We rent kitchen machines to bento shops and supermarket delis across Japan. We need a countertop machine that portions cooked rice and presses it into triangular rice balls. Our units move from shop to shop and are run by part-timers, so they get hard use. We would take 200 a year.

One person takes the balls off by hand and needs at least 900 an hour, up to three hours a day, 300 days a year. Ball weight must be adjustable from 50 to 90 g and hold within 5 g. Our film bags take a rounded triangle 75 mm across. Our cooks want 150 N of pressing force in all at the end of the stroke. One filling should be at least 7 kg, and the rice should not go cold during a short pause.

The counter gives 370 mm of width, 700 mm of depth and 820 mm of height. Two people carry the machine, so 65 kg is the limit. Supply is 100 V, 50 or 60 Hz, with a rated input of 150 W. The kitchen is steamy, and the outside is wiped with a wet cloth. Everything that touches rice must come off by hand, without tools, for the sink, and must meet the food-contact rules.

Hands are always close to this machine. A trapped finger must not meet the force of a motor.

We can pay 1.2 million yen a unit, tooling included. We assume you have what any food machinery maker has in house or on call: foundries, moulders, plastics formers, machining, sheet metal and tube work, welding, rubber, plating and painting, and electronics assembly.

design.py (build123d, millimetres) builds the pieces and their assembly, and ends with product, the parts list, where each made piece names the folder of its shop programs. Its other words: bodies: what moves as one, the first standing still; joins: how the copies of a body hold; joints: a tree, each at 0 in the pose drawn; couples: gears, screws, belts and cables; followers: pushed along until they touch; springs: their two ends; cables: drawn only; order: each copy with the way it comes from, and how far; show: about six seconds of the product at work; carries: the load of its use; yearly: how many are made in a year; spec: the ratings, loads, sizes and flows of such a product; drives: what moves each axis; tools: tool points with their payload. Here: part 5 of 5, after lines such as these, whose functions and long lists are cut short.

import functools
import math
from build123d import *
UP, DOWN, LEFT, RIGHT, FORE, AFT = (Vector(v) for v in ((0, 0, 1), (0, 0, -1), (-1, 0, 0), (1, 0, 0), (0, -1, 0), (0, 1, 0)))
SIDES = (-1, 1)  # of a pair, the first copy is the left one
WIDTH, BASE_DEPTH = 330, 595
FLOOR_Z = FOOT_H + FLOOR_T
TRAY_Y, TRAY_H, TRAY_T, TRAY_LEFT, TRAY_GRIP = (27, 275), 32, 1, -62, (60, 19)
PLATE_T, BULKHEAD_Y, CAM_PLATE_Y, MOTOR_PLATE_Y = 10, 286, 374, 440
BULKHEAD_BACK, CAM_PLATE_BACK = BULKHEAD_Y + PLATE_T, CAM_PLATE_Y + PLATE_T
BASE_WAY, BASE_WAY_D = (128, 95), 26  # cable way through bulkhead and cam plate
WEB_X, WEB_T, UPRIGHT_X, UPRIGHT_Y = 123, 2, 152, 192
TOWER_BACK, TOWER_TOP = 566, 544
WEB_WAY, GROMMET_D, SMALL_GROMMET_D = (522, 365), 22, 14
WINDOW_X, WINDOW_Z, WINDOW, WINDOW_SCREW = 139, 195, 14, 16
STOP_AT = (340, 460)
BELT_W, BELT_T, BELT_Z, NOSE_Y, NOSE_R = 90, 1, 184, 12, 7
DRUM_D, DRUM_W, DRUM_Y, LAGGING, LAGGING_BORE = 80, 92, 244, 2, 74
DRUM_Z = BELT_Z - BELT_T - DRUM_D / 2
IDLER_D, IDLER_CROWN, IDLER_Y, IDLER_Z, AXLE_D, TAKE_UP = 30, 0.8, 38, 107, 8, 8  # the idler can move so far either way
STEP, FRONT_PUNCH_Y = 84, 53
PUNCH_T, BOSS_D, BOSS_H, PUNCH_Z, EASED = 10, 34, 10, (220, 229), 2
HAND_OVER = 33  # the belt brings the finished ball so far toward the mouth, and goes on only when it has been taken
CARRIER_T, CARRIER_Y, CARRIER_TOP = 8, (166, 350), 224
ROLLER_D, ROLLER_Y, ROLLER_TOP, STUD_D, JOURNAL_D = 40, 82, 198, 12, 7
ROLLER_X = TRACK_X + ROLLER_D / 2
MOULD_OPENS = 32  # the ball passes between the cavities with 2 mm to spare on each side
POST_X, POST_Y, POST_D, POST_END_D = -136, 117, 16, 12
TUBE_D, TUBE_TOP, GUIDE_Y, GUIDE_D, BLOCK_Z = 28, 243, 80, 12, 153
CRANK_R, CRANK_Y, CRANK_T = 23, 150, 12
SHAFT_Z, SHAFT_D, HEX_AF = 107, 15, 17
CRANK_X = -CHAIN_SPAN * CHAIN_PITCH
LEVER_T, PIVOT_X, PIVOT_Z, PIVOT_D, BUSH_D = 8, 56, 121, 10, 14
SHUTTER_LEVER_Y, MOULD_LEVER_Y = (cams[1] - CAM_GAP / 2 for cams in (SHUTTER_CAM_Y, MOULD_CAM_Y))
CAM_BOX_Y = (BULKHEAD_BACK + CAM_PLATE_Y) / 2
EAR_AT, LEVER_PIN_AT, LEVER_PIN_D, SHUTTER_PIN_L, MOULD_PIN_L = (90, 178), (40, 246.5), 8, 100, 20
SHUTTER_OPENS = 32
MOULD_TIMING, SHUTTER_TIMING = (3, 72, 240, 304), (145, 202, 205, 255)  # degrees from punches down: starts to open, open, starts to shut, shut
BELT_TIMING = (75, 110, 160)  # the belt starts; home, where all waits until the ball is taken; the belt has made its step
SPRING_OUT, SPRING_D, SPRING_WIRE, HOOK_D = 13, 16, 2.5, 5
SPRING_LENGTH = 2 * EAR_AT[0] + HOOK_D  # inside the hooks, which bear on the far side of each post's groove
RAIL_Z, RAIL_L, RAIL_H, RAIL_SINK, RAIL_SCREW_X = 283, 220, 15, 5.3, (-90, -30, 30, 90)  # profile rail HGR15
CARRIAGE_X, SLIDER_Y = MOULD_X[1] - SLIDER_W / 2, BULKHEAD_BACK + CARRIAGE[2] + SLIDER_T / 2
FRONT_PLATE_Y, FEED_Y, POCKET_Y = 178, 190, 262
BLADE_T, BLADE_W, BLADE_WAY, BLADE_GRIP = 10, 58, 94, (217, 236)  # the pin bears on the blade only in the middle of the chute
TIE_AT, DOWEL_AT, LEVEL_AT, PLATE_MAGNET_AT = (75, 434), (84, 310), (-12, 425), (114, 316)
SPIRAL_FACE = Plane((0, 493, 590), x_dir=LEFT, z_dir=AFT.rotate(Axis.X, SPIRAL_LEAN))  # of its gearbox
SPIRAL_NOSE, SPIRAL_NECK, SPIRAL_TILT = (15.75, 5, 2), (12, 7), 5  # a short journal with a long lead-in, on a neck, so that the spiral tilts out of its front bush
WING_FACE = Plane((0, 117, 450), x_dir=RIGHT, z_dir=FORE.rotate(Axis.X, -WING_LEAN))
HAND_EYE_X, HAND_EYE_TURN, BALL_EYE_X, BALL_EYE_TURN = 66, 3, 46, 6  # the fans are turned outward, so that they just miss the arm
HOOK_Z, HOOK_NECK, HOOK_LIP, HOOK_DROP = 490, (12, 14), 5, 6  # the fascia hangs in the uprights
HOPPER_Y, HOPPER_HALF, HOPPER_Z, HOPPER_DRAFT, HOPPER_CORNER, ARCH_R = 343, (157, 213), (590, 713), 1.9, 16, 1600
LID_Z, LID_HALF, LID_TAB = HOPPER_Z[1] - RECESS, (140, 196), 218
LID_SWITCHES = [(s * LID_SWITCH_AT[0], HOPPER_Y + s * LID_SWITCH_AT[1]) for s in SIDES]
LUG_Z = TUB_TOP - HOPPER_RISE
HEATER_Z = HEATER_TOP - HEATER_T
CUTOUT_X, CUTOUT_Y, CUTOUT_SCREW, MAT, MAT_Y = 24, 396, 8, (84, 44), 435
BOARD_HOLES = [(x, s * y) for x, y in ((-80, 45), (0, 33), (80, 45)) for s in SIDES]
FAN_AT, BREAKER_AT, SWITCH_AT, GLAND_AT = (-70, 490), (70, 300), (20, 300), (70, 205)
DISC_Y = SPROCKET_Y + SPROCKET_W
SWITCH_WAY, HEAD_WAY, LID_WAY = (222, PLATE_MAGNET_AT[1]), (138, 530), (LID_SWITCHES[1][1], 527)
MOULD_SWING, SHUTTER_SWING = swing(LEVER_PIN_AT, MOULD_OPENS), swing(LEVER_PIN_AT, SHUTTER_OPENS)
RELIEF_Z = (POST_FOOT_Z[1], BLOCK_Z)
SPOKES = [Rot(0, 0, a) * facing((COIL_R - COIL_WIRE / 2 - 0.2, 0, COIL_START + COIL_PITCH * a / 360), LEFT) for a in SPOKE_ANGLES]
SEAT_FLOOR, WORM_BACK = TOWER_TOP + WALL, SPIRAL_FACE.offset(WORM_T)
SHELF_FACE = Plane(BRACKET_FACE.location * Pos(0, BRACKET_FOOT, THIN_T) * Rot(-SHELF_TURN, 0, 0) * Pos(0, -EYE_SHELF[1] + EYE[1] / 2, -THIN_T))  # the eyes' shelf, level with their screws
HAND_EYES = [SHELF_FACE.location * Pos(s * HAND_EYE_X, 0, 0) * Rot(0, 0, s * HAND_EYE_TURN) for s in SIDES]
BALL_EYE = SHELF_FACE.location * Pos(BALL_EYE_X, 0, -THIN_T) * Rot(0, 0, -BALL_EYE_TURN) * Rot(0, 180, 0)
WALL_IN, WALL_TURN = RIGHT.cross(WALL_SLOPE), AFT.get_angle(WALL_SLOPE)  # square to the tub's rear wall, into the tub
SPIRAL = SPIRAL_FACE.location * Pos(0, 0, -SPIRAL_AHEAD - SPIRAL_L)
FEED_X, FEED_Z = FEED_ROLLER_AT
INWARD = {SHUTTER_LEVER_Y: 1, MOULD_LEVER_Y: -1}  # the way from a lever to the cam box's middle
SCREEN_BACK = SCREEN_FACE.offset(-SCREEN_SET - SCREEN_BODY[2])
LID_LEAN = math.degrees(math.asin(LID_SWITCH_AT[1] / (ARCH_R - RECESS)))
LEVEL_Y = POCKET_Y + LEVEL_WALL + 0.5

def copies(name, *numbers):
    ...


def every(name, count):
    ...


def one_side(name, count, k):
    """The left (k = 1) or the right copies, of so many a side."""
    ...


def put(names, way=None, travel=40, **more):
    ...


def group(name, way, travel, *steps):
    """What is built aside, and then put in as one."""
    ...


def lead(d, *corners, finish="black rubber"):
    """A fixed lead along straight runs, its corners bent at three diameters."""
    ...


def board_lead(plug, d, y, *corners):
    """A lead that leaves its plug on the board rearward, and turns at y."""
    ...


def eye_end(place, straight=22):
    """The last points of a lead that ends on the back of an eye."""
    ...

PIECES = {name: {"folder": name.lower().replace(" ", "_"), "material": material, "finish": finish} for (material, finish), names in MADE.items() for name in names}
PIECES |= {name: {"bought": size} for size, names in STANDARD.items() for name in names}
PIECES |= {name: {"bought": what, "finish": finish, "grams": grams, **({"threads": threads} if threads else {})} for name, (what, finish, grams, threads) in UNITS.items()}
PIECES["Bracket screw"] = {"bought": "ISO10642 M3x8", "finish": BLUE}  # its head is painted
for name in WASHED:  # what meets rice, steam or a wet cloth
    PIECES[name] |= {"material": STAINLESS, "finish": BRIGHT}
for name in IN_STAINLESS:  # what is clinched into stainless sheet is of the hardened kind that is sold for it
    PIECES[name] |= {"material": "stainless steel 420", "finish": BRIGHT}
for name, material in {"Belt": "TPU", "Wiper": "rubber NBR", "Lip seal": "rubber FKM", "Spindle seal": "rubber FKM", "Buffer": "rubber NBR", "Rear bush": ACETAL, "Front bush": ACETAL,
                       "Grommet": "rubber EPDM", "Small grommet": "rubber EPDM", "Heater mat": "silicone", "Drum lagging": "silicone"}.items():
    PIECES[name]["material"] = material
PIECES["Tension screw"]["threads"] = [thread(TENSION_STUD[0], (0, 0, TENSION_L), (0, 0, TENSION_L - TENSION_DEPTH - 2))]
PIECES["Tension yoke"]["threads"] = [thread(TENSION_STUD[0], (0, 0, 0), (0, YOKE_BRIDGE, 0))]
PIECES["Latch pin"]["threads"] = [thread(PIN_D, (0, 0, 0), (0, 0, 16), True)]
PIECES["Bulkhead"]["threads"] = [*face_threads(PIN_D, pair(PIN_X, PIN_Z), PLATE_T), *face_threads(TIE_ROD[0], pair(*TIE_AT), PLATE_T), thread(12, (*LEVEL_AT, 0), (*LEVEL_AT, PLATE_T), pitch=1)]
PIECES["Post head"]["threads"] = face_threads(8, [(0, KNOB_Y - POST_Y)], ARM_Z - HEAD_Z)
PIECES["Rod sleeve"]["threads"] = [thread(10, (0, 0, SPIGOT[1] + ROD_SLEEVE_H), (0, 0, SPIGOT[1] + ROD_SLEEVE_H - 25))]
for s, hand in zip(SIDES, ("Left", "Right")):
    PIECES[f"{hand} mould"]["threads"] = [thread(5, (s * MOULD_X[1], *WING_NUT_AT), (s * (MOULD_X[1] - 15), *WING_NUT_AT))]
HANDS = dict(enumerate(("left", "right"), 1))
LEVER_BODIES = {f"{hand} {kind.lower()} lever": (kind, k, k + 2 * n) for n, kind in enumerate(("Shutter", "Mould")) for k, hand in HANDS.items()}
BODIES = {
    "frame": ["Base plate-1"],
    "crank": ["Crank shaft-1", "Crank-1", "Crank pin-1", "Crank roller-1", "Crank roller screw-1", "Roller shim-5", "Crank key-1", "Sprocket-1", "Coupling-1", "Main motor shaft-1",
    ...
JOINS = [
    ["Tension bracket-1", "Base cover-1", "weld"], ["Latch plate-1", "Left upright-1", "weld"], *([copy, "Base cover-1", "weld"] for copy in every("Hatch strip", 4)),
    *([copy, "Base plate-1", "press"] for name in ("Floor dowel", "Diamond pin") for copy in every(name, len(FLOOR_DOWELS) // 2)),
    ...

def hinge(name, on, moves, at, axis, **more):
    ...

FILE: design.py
def slide(name, on, moves, at, axis, travel, **more):
    return {"name": name, "type": "slide", "on": on, "moves": moves, "at": list(at), "axis": list(axis), "range": [0, travel], **more}


JOINTS = [
    hinge("spiral", "frame", "spiral", SPIRAL_FACE.origin, SPIRAL_FACE.z_dir),
    hinge("roller", "frame", "roller", (FEED_X, BULKHEAD_BACK, FEED_Z), FORE),
    hinge("transfer", "frame", "drum", (0, DRUM_Y, DRUM_Z), RIGHT),
    hinge("idler", "frame", "idler", (0, IDLER_Y, IDLER_Z), RIGHT),
    hinge("crank", "frame", "crank", (CRANK_X, CAM_PLATE_Y, SHAFT_Z), AFT),
    hinge("camshaft", "frame", "camshaft", (0, CAM_BOX_Y, SHAFT_Z), AFT),
    slide("press", "frame", "post", (POST_X, POST_Y, BLOCK_Z), UP, 2 * CRANK_R),
    *(joint for s, hand in zip(SIDES, HANDS.values()) for joint in (
        hinge(f"{hand} shutter lever", "frame", f"{hand} shutter lever", (s * PIVOT_X, SHUTTER_LEVER_Y, PIVOT_Z), AFT * s, range=[0, round(math.degrees(SHUTTER_SWING), 2)]),
        hinge(f"{hand} mould lever", "frame", f"{hand} mould lever", (s * PIVOT_X, MOULD_LEVER_Y, PIVOT_Z), AFT * s, range=[0, round(math.degrees(MOULD_SWING), 2)]),
        slide(f"{hand} shutter", "frame", f"{hand} blade", (s * BLADE_W / 2, (FEED_Y + BULKHEAD_Y) / 2, LEVER_PIN_AT[1]), RIGHT * s, SHUTTER_OPENS),
        slide(f"{hand} mould", "frame", f"{hand} mould", (s * CARRIAGE_X, BULKHEAD_BACK + RAIL_H, RAIL_Z), RIGHT * s, MOULD_OPENS),
        hinge(f"{hand} side roller", f"{hand} mould", f"{hand} side roller", (s * ROLLER_X, ROLLER_Y, ROLLER_TOP), UP))),
    slide("hopper", "frame", "hopper", (0, HOPPER_Y, LUG_Z), UP, 40, loose=True),
    slide("lid", "hopper", "lid", (0, HOPPER_Y, LID_Z), UP, 40, loose=True),
    slide("tray", "frame", "tray", (WIDTH / 2, sum(TRAY_Y) / 2, FLOOR_Z), RIGHT, WIDTH / 2 - TRAY_LEFT, comes_out=True),
]


def lever_group(body):
    kind, k, n = LEVER_BODIES[body]
    s, inward = SIDES[k - 1], 1 if kind == "Shutter" else -1
    return group(body, AFT, 170, put(f"{kind} lever-{k}"), put(f"Lever bush-{n}", FORE * inward), put(f"Spring post-{n}", AFT * inward), put(f"{kind} pin-{k}", FORE),
                 *(put(f"{name}-{n}", AFT * s) for name in ("Roller shim", "Cam roller", "Cam roller screw")))


def bearing(name, k):
    return [f"{name} bearing inner-{k}", f"{name} bearing outer-{k}"]


def both(name, count=1):
    """Steps for copies that come from the left and from the right."""
    return [put(one_side(name, count, k), RIGHT * s) for k, s in enumerate(SIDES, 1)]


def upright_nuts(k):
    return [put(f"Fascia nut-{k}", AFT, 20), put(one_side("Seat nut", 3, k), DOWN, 20), put(one_side("Rear nut", 3, k), FORE, 20)]


ORDER = [
    put("Base plate-1"), put(every("Foot", 4), DOWN),
    *group("conveyor", UP, 160,
           put("Left cheek-1"),
           *group("drum", RIGHT, 140, put("Drum shaft-1"), put("Drive drum-1", RIGHT, 120), put("Drum pin-1", AFT, 70), put("Drum lagging-1", RIGHT, 120), put(bearing("Drum", 1), LEFT), put(bearing("Drum", 2), RIGHT)),
           *group("bed", RIGHT, 140, put("Belt bed-1"), put(every("Bed rod", 3), RIGHT, 130)),
           put(copies("Bed screw", 1, 2, 3), LEFT), put("Belt-1", RIGHT, 120), put("Idler roller-1", RIGHT, 120),
           put("Right cheek-1", RIGHT), put(copies("Bed screw", 4, 5, 6), RIGHT), put("Tension yoke-1", FORE, 60), put("Idler axle-1", RIGHT, 160), put(every("Axle clip", 2), UP, 80)),
    put(every("Cheek screw", 4), DOWN),
    *group("bulkhead", AFT, 330, put("Bulkhead-1"), put([*every("Pivot pin", 2), "Lip seal-1"], AFT), put(bearing("Shaft", 2), AFT), put("Rail-1", AFT), put(every("Rail screw", 4), AFT),
           *(put(f"Carriage-{k}", RIGHT * s, 120) for k, s in enumerate(SIDES, 1))),
    put(["Floor dowel-1", "Diamond pin-1", *copies("Floor screw", 1, 2, 3)], DOWN),
    *group("stand", UP, 140, put("Crank stand-1"), put(bearing("Shaft", 1), AFT)), put(["Floor dowel-2", "Diamond pin-2", *copies("Floor screw", 4, 5)], DOWN),
    put("Crank shaft-1", AFT, 290),
    *group("crank", FORE, 150, put("Crank-1"), put("Roller shim-5", FORE), put("Crank roller-1", FORE), put("Crank roller screw-1", FORE)), put("Crank pin-1", LEFT, 70),
    put("Guide rod-1", UP), put("Floor screw-6", DOWN),
    *group("press", UP, 130, put("Post foot-1"), put("Guide bush-1", DOWN), put("Post-1", UP, 60), put("Foot pin-1", LEFT), put("Press yoke-1", UP), put(every("Yoke screw", 2), UP)),
    put("Relief spring-1", UP, 300),
    *group("guide", UP, 210, put("Guide block-1"), put("Guide tube-1", UP), put("Post bush-1", DOWN), put("Post bush-2", UP)), put(every("Block screw", 3), UP),
    *group("camshaft", AFT, 130, put("Camshaft-1"), put("Cam washer-1", FORE), put("Shutter cam-1", AFT, 120), put("Cam spacer-1", AFT, 120)),
    *lever_group("left shutter lever"), *lever_group("right shutter lever"),
    *(put(copy, AFT, 100) for copy in ("Lever spring-1", "Shutter cam-2", "Middle spacer-1", "Mould cam-1", "Cam spacer-2")),
    put(every("Slider", 2), AFT), put(every("Carriage screw", 8), AFT), *both("Carrier dowel", 2),
    put("Lever spring-2", AFT, 100), *lever_group("left mould lever"), *lever_group("right mould lever"), put("Mould cam-2", AFT, 60), put("Cam washer-2", AFT, 60),
    *group("cam plate", AFT, 230, put("Cam plate-1"), put(bearing("Shaft", 3), FORE), put(bearing("Shaft", 4), FORE)),
    put(["Floor dowel-3", "Diamond pin-3", *copies("Floor screw", 7, 8, 9)], DOWN),
    put(["Crank key-1", "Cam key-1"], UP), put(every("Sprocket", 2), AFT, 50), put("Chain-1", in_place="opened"), put("Coupling-1", AFT), put(every("Key set screw", 3), UP),
    put("Home disc-1", AFT), put("Disc washer-1", AFT), put("Disc screw-1", AFT), put("Home sensor-1", RIGHT, 80), put(every("Home screw", 2), DOWN),
    *group("main drive", AFT, 180, put("Motor plate-1"), put(["Main motor-1", "Main motor shaft-1"], AFT), put(every("Main motor screw", 4), AFT, 110)),
    put(["Floor dowel-4", "Diamond pin-4", *copies("Floor screw", 10, 11)], DOWN), put("Key set screw-4", UP), put("Table socket-1", FORE),
    *group("base cover", UP, 480, put("Base cover-1"), put("Tension bracket-1", FORE), put(every("Hatch nut", 4), FORE), *(put(one_side("Hatch strip", 2, k), LEFT * s) for k, s in enumerate(SIDES, 1))),
    *group("belt drive", RIGHT, 130,  # through the side hatch, as when it is changed
           put("Torque arm-1"), put("Buffer-1", RIGHT), put("Buffer sleeve-1", RIGHT), put(["Belt motor-1", "Belt motor shaft-1"], RIGHT), put(every("Belt motor screw", 4), LEFT)),
    put("Buffer washer-1", RIGHT, 110), put("Buffer screw-1", RIGHT, 110), put("Drum set screw-1", UP),
    put(every("Roller stud", 2), UP), put(every("Stud screw", 2), UP), put(every("Glide", 2), UP),
    put("Base hatch-1", AFT), put([*every("Hatch screw", 4), *every("Skirt screw", 2)], AFT), *both("Side hatch"), *both("Side hatch screw", 4),
    put(every("Front washer", 2), FORE), put(every("Front screw", 3), FORE), put("Tension stud-1", FORE, 50), put("Tension screw-1", FORE, 50),
    *group("sleeve", UP, 180, put("Post sleeve-1"), put("Wiper-1", DOWN, 80)), put("Post head-1", UP), put("Head pin-1", LEFT), put(["Knob stud-1", "Arm dowel-1"], UP),
    *(step for k, s in enumerate(SIDES, 1) for step in (
        {"group": f"carrier {k}", "steps": [
            put(f"Carrier strip-{k}"), put(f"Carrier arm-{k}", UP), put(f"Carrier doubler-{k}", RIGHT * s), put(f"Carrier shield-{k}", AFT, 80), put(f"Heel pin-{k}", FORE),
            put(f"Roller pin-{k}", UP), put(f"Side roller-{k}", UP), put(f"Roller washer-{k}", UP), put(f"Roller screw-{k}", UP)]},
        put(f"@carrier {k}", path=[[s * (CARRIER_T + 1), 0, 0], [0, -390, 0]]))),
    *both("Carrier screw", 2),
    *group("roller drive", AFT, 130, put("Feed housing-1"), *group("roller shaft", FORE, 45, put("Feed shaft-1"), put(bearing("Feed", 1), FORE, 130)),
           put(["Roller motor-1", "Roller motor shaft-1"], AFT), put("Feed set screw-1", UP)),
    put(every("Feed motor screw", 4), AFT, 100), put("Drive pin-1", RIGHT, 130), put("Level sensor-1", AFT), put("Sensor nut-1", AFT), put([*every("Tie rod", 2), *every("Throat dowel", 2)], FORE),
    *group("left upright", LEFT, 60, put("Left upright-1"), *upright_nuts(1), put("Latch plate-1", FORE), put(every("Cover spacer", 4), RIGHT), put("Grommet-1", LEFT), put("Small grommet-1", FORE),
           put(every("Catch nut", 3), LEFT), put(every("Catch screw", 3), RIGHT),
           *group("left splash guard", RIGHT, 40, put("Splash guard-1"), put(one_side("Splash nut", 2, 1), RIGHT)), put(every("Splash screw", 2), LEFT)),
    *group("right upright", RIGHT, 60, put("Right upright-1"), *upright_nuts(2), put("Small grommet-2", FORE), put(copies("Cover spacer", 5, 6, 7, 8), LEFT), put(["Grommet-2", *copies("Small grommet", 3, 4)], RIGHT),
           *group("right splash guard", LEFT, 40, put("Splash guard-2"), put(one_side("Splash nut", 2, 2), LEFT)), put(copies("Splash screw", 3, 4), RIGHT),
           put("Table sensor-1", AFT, 10), put("Table sensor screw-1", FORE), put("Plate switch-1", LEFT), put(every("Plate switch screw", 2), RIGHT)),
    *both("Upright screw", 3), *(put(copies("Deck screw", 2 * k + 1, 2 * k + 2), path=[[0, 0, 16], [s * 40, 0, 0]]) for k, s in enumerate(SIDES)),
    *group("electrics", UP, 370,
           put("Electrics panel-1"), put(one_side("Panel nut", 2, 1), RIGHT), put(one_side("Panel nut", 2, 2), LEFT),
           put([*every("Board spacer", len(BOARD_HOLES)), "Earth stud-1"], FORE), put("Grommet-3", AFT), put(["Power supply-1", "Mains filter-1"], AFT), put(every("Supply screw", 4), FORE),
           put("Earth lug-1", AFT), put("Earth nut-1", AFT), put("Controller board-1", AFT), put(every("Board screw", len(BOARD_HOLES)), AFT)),
    *both("Panel screw", 2),
    *group("rear cover", AFT, 60,
           put("Rear cover-1"), put("Earth stud-2", AFT), put("Earth lug-2", FORE), put("Earth nut-2", FORE),
           put(["Fan-1", "Breaker-1"], FORE), put([*every("Fan screw", 4), *every("Breaker screw", 2), "Mains switch-1", "Gland-1"], AFT), put([*every("Fan nut", 4), "Gland nut-1"], FORE)),
    put(every("Rear screw", 6), AFT),
    *group("seat", UP, 40, put("Hopper seat-1"), put(every("Lid switch", 2), UP), put(every("Switch nut", 2), DOWN)), put(every("Seat screw", 2), UP, 90),
    *group("heater", UP, 140,
           put("Heater bracket-1"), *(put(one_side("Heater bracket nut", 2, k), LEFT * s, 20) for k, s in enumerate(SIDES, 1)),
           put([*every("Heater nut", 2), *every("Heater bolt nut", 2)], DOWN), put(copies("Heater nut", 3, 4), -WALL_IN),
           *group("heater panel", UP + FORE * 0.1, 70, put("Heater panel-1"), put(["Heater mat-1", "Thermal fuse-1", "Thermistor-1"], DOWN), put(every("Cut-out screw", 4), UP)),
           put([*every("Heater screw", 2), *every("Heater bolt", 2)], UP, 70), put(copies("Heater screw", 3, 4), WALL_IN)),
    *both("Heater bracket screw", 2),
    *group("spiral drive", UP, 90, put("Spiral bracket-1"), put(["Spiral motor-1", "Spiral motor shaft-1"], -WORM_BACK.z_dir), put(every("Spiral motor screw", 4), WORM_BACK.z_dir)),
    put(every("Spiral bracket screw", 4), UP, 90),
    {"group": "fascia", "steps": [
        put("Fascia-1"), put(every("Fascia hook", 2), AFT),
        *group("screen", AFT, 110, put("Screen bracket-1"), put(every("Bracket nut", 2), -WING_FACE.z_dir),
               put(every("Hand sensor", 2), SHELF_FACE.z_dir), put(["Ball sensor-1", *every("Eye screw", 4)], -SHELF_FACE.z_dir), put(copies("Eye screw", 5, 6), SHELF_FACE.z_dir),
               put(["Touch screen-1", "Screen glass-1"], SCREEN_BACK.z_dir), put(every("Screen screw", 2), -SCREEN_BACK.z_dir)),
        put(every("Bracket screw", 2), WING_FACE.z_dir)]},
    put("@fascia", path=[[0, 0, HOOK_DROP], [0, -120, 0]]),
    put(every("Fascia screw", 2), FORE, 90),
    put("Left cover-1", LEFT), *group("right cover", RIGHT, 40, put("Right cover-1"), put("Stop button-1", RIGHT), put("Stop nut-1", LEFT)), *both("Cover screw", 4),
    # All that follows meets the rice, and comes out again by hand for washing
    *group("throat", FORE, 300, put("Throat-1"), put("Shutter blade-1", DOWN), put("Shutter blade-2", DOWN), put("Shutter floor-1", DOWN), put(every("Shutter floor screw", 4), DOWN)),
    *group("roller", FORE, 210, put("Feed roller-1"), put("Comb-1", DOWN)),
    *group("front plate", FORE, 120, put("Front plate-1"), put("Plate magnet-1", AFT)), put(every("Tie nut", 2), FORE), put(every("Latch pin", 2), FORE, 130),
    *group("trough", UP, 190, put("Trough-1"), put(every("Trough dowel", 2), DOWN)),
    *(step for s, (k, hand) in zip(SIDES, HANDS.items()) for step in (
        {"group": f"{hand} mould", "steps": [put(f"{hand.title()} mould-1"), put(f"Mould stud-{k}", RIGHT * s)]}, put(f"@{hand} mould", path=[[0, -12, 0], [-2 * s, 0, 0], [0, -310, 0]]))),
    *both("Wing nut"),
    *group("arm", UP, 60,
           put("Press arm-1"),
           *(step for k, name in enumerate(("Finish", "Preform"), 1) for step in group(
               f"punch {k}", DOWN, 70, put(f"{name} punch-1"), put(f"Rod sleeve-{k}", UP), put(f"Punch pin-{k}", AFT), put(f"Punch rod-{k}", UP), put(f"Setting nut-{k}", UP, 70))),
           put(every("Rod washer", 2), UP, 50), put(every("Lock nut", 2), UP, 50)),
    put(["Wing knob-1", "Knob core-1"], UP),
    *group("tub", UP, 190,
           put("Tub-1"), put("Seal boss-1", SPIRAL_FACE.z_dir), put("Nose boss-1", -SPIRAL_FACE.z_dir),
           put("Rear bush-1", -SPIRAL_FACE.z_dir), put(["Spindle seal-1", "Front bush-1"], SPIRAL_FACE.z_dir)),
    {"group": "spiral", "steps": [put("Spiral hub-1"), *(put(f"Spiral spoke-{k}", -Plane(SPIRAL * place).z_dir) for k, place in enumerate(SPOKES, 1)),
                                  put("Spiral-1", -SPIRAL_FACE.z_dir, 290), put("Spiral magnet-1", SPIRAL_FACE.z_dir)]},
    put("@spiral", turn={"at": list((SPIRAL * Pos(0, 0, 3.5)).position), "axis": list(RIGHT), "angle": SPIRAL_TILT}, path=[list(SPIRAL_FACE.z_dir * 11.2), [0, 0, 130]]),
    put("Spindle-1", SPIRAL_FACE.z_dir, 110),
    *group("hopper", UP, 100, put("Hopper-1"), put("Hopper liner-1", DOWN, 130), *(put(one_side("Hopper lug", 2, k), LEFT * s, 14) for k, s in enumerate(SIDES, 1))),
    *group("lid", UP, 40, put("Lid-1"), *(step for k in HANDS for step in group(f"magnet {k}", DOWN, 20, put(f"Magnet holder-{k}"), put(f"Lid magnet-{k}", Vector(0, SIDES[k - 1] * math.tan(math.radians(LID_LEAN)), 1))))),
    put("Crumb tray-1", RIGHT, 230),
]

WARMED = ["Heater mat-1", "Heater panel-1", *every("Heater screw", 4), *every("Heater nut", 4), *every("Heater bolt", 2), *every("Heater bolt nut", 2)]
CYCLE, PORTION, CARRY = 2.4, 250, 240  # seconds a ball; degrees of the roller and of the spiral for 100 g


def cycle(n):
    """One ball: the moulds open as the punches rise, the belt hands the ball over and steps on, the shutter drops a portion, the moulds shut on it and the punches press. Rice is fed while the shutter is shut."""
    start, home, end = BELT_TIMING
    marks = (0, start, home, end, SHUTTER_TIMING[3], 360)
    fed = lambda b: n + (min(b, home) + max(b - marks[4], 0)) / (home + 360 - marks[4])
    belt = lambda b: STEP * n + (0 if b < home else HAND_OVER if b < end else STEP)
    return [{"move": {"crank": 360 * n + b, "transfer": round(math.degrees(2 * belt(b) / (DRUM_D + BELT_T)), 1), "spiral": round(CARRY * fed(b)), "roller": round(PORTION * fed(b))},
             "seconds": round(CYCLE * (b - a) / 360, 2), "steady": True} for a, b in zip(marks, marks[1:])]


product = {
    "name": "Countertop onigiri forming machine",
    "yearly": 200,
    "pieces": PIECES,
    "bodies": BODIES,
    "joins": JOINS,
    "joints": JOINTS,
    "couples": [{"follows": "camshaft", "drive": "crank", "between": ["Sprocket-2", "Sprocket-1"], "belt": "Chain-1"},
                {"follows": "idler", "drive": "transfer", "between": ["Idler roller-1", "Drum lagging-1"], "belt": "Belt-1"},
                *({"follows": f"{hand} {kind.lower()}", "drive": f"{hand} {kind.lower()} lever", "ratio": round(travel / math.degrees(turn), 3), "between": [f"{slotted}-{k}", f"{kind} pin-{k}"]}
                  for k, hand in HANDS.items() for kind, slotted, travel, turn in (("Mould", "Slider", MOULD_OPENS, MOULD_SWING), ("Shutter", "Shutter blade", SHUTTER_OPENS, SHUTTER_SWING)))],
    "followers": [{"joint": "press", "between": ["Press yoke-1", "Crank roller-1"], "toward": -1},
                  *({"joint": body, "between": [f"Cam roller-{n}", f"{kind} cam-{k}"], "toward": -1} for body, (kind, k, n) in LEVER_BODIES.items())],
    "springs": [{"copy": "Relief spring-1", "from": ["post", [POST_X, POST_Y, RELIEF_Z[0]]], "to": ["frame", [POST_X, POST_Y, RELIEF_Z[1]]]},
                *({"copy": f"Lever spring-{k}", "from": [f"left {kind} lever", [-SPRING_LENGTH / 2, y + INWARD[y] * SPRING_OUT, EAR_AT[1]]], "to": [f"right {kind} lever", [SPRING_LENGTH / 2, y + INWARD[y] * SPRING_OUT, EAR_AT[1]]]}
                  for k, kind, y in ((1, "shutter", SHUTTER_LEVER_Y), (2, "mould", MOULD_LEVER_Y)))],
    # The peaks are what the bridges' current limits let the motors give
    "drives": [{"joint": "crank", "by": ["Main motor-1", "Main motor shaft-1"], "rated": 10, "peak": 16, "speed": 150, "brake": True},
               {"joint": "transfer", "by": ["Belt motor-1", "Belt motor shaft-1"], "rated": 1.3, "peak": 3.2, "speed": 300},
               {"joint": "spiral", "by": ["Spiral motor-1", "Spiral motor shaft-1"], "rated": 5, "peak": 8, "speed": 180},
               {"joint": "roller", "by": ["Roller motor-1", "Roller motor shaft-1"], "rated": 3, "peak": 5, "speed": 300}],
    "tools": [{"on": "Finish punch-1", "at": [0, FRONT_PUNCH_Y, PUNCH_Z[0]], "payload_kg": 0.1}],
    # Rails:
    #   100 V, 1.5 A: cord, gland, earth-leakage breaker, mains switch (in the live core), filter, power supply; earth to its own stud, and on to the supply and the rear cover
    #   24 V, 6.5 A: power supply to plug "supply"; it feeds the screen, the fan, the sensors, the heater and the relays' coils
    #   24 V switched, 6 A: behind two relays in series; it feeds the four bridges and the brake. Both coils run in series through "stop", "lid" (both switches), "plate" and "guard" (both hand sensors).
    #     The hand sensors' fans reach to just over the moulds, ahead of the punches. A hand that takes the ball drops the relays, and the drives start again 0.5 s after it has left
    #     The controller also reads the chain ahead of "guard": once the stop button, a lid switch or the plate's switch has opened, it keeps both relays off until start is pressed on the screen
    #     The first relay charges the bridges through a resistor, then the second shuts; the controller reads the voltage behind each, and won't start if one has stuck
    #   5 V, 0.5 A: the board's regulator; it feeds the controller, the encoders and the thermistor
    # Loads, each on the lead of its plug's name:
    #   main: bridge U3 (2.2 A, 3.6 A peak), brake by Q1 (0.2 A), encoder; belt: bridge U4 (0.6 A), encoder; spiral: bridge U5 (1.7 A), encoder; roller: bridge U6 (1.1 A), encoder
    #   heater: Q2 (1 A) through the thermal fuse, and the thermistor; screen: serial line; fan: always on; home, ball, level: inputs
    #   table: input from the sensor in the right upright, which sees the optional delivery table, and 24 V for that table's socket; the machine runs without it
    #   The heater pauses while the spiral runs, and a motor that stalls for 0.2 s stops them all, so the supply's 6.5 A hold
    # Two leads take the same plug only where their pin-out is the same; those of the stop chain latch, and each fits its own socket alone
    # The leads end in keyed plugs, are tied to the frame, and have slack where a cover or the fascia comes off; they are drawn taut and bare
    "cables": [
        lead(8, (GLAND_AT[0], 760, 4), (GLAND_AT[0], 640, 4), (GLAND_AT[0], 640, GLAND_AT[1]), (GLAND_AT[0], TOWER_BACK - 7, GLAND_AT[1])),
        lead(2.5, (68, 559, 206), (68, 546, 206), (62, 546, 268), finish="black plastic"), lead(2.5, (72, 559, 206), (72, 546, 206), (78, 546, 268), finish="white plastic"),
        lead(2.5, (70, 559, 203), (70, 516, 203), (78, 516, 263), (78, 481, 263), finish="green plastic"),
        lead(2.5, (78, 481, 263), (78, 496, 263), (47.5, 496, 263), finish="green plastic"),
        lead(2.5, (78, 481, 263), (78, 490, 263), (112, 504, 263), (112, 540, 228), (112, 565, 228), finish="green plastic"),
        lead(2.5, (53, 535, 322), (22, 535, 322), (22, 535, 300), (22, 549, 300), finish="black plastic"),
        lead(2.5, (18, 549, 300), (18, 538, 300), (64, 526, 238), (64, 508, 238), finish="black plastic"),
        lead(2.5, (87, 535, 322), (102, 535, 322), (92, 526, 238), (92, 508, 238), finish="white plastic"),
        lead(2.5, (58, 494, 212), (47.5, 494, 212), finish="black plastic"), lead(2.5, (58, 494, 222), (47.5, 494, 222), finish="white plastic"),
        board_lead("supply", 5, 532, (None, 532, 290), (None, 510, 290)),
        board_lead("main", 6, 530, (None, 530, SHAFT_Z), (CRANK_X + 32, 530, SHAFT_Z)),
        board_lead("belt", 4, 520, (None, 520, 101), (BASE_WAY[0], 440, 101), (BASE_WAY[0], DRUM_Y, 101), (BASE_WAY[0], DRUM_Y, DRUM_Z - 18)),
        board_lead("home", 3, 526, (None, 526, 55), (2, 440, 55), (2, DISC_Y + 7, 55)),
        board_lead("table", 3, 516, (None, 516, 86), (133, 460, 86), (133, 420, 92), (133, 12.5, 92), (0, 12.5, 92), (0, 12.5, 82)),
        board_lead("table", 3, 512, (90, 518, 362), (WINDOW_X, 518, 362), (WINDOW_X, 290, 260), (WINDOW_X, 260, 190), (WINDOW_X, UPRIGHT_Y + WEB_T + 14, 190)),
        board_lead("ball", 3, 517, (40, 517, 367), (136, 517, 367), (136, 470, 440), (136, 390, 528.5), (136, 166, 528.5), (BALL_EYE_X + 2, 160, 506), *eye_end(BALL_EYE)),
        board_lead("guard", 3, 522, (74, 522, 359.5), (150, 522, 359.5), (150, 470, 420), (140, 370, 528.5), (140, 160, 528.5), (HAND_EYE_X, 156, 514), (HAND_EYE_X, 122, 514), *eye_end(HAND_EYES[1], 0)),
        board_lead("guard", 3, 544, (-80, 544, 359), (-100, 522, 359), (-146, 522, 359), (-138, 260, 527.5), (-138, 162, 527.5), (-HAND_EYE_X, 160, 506), (-HAND_EYE_X, 122, 506), *eye_end(HAND_EYES[0], 0)),
        board_lead("plate", 3, 526, (100, 526, 362), (146, 526, 362), (146, 526, 335), (137, *SWITCH_WAY), (116, *SWITCH_WAY), (116, 207, SWITCH_WAY[1])),
        board_lead("stop", 3, 522, (95, 522, 370), (140, 522, 370), (136, 400, STOP_AT[1]), (136, STOP_AT[0] + 8, STOP_AT[1])),
        board_lead("screen", 4, WEB_WAY[0], (-95, *WEB_WAY), (-WINDOW_X, *WEB_WAY), (-138, 290, 532), (-138, 152, 532), (-50, 152, 512), (-50, 130.5, 512)),
        board_lead("fan", 3, 558, (None, 558, FAN_AT[1] - 30)),
        # The four leads through the panel hang lower than its grommet, so that no drip runs along them to the board
        board_lead("spiral", 4, 520, (64, 520, 481), (64, 462, 481), (88, 452, 464), (114, 452, 482), (114, 474, 550), (126, 512, 577.5), (106, 512, 577.5)),
        board_lead("roller", 4, 528, (56.5, 528, 473), (56.5, 458, 473), (FEED_X, 458, 420), (FEED_X, 458, FEED_Z + 22)),
        board_lead("level", 3, 538, (64, 538, 473.5), (64, 446, 473.5), (LEVEL_AT[0], 395, LEVEL_AT[1]), (LEVEL_AT[0], LEVEL_Y + 46, LEVEL_AT[1])),
        board_lead("heater", 4, 513, (56, 513, 481), (56, 464, 481), (36, 447, 470), (10, 445, 474), (10, 445, HEATER_Z - 1.5)),
        *(lead(1.5, (s * CUTOUT_X + k * 3, CUTOUT_Y + 5, HEATER_Z - 1.5), (s * CUTOUT_X + k * 3, MAT_Y - MAT[1] / 2, HEATER_Z - 1)) for s in SIDES for k in SIDES),
        board_lead("lid", 3, 527, (95, 527, 368), (142, 527, 368), (138, 410, 532), (138, LID_SWITCHES[0][1], 532), (60, LID_SWITCHES[0][1], 522), (*LID_SWITCHES[0], 522), (*LID_SWITCHES[0], SEAT_FLOOR - 12)),
        board_lead("lid", 3, 533, (80, 522, 365), (142, 522, 365), (142, 548, 365), (148, 548, 512), (148, *LID_WAY), (100, *LID_WAY), (70, LID_WAY[0], 524), (*LID_SWITCHES[1], 524), (*LID_SWITCHES[1], SEAT_FLOOR - 12)),
    ],
    "order": ORDER,
    "show": [*cycle(0), *cycle(1), *cycle(2)[:2]],
    "carries": [{"on": ["Tub-1"], "newtons": 100}],
    "spec": {"size": [WIDTH, 632, HOPPER_Z[1]], "grams": 55000, "volts": 100, "watts": 150, "hot": dict.fromkeys(WARMED, 65),
             "work": [{"drive": "crank", "by": "motor", "out": "press", "travel": 2 * CRANK_R, "newtons": 150, "rated": 10000}],
             "loads": [{"on": "Finish punch-1", "newtons": 150, "way": list(UP), "at": [0, FRONT_PUNCH_Y, PUNCH_Z[0]]}]},
}
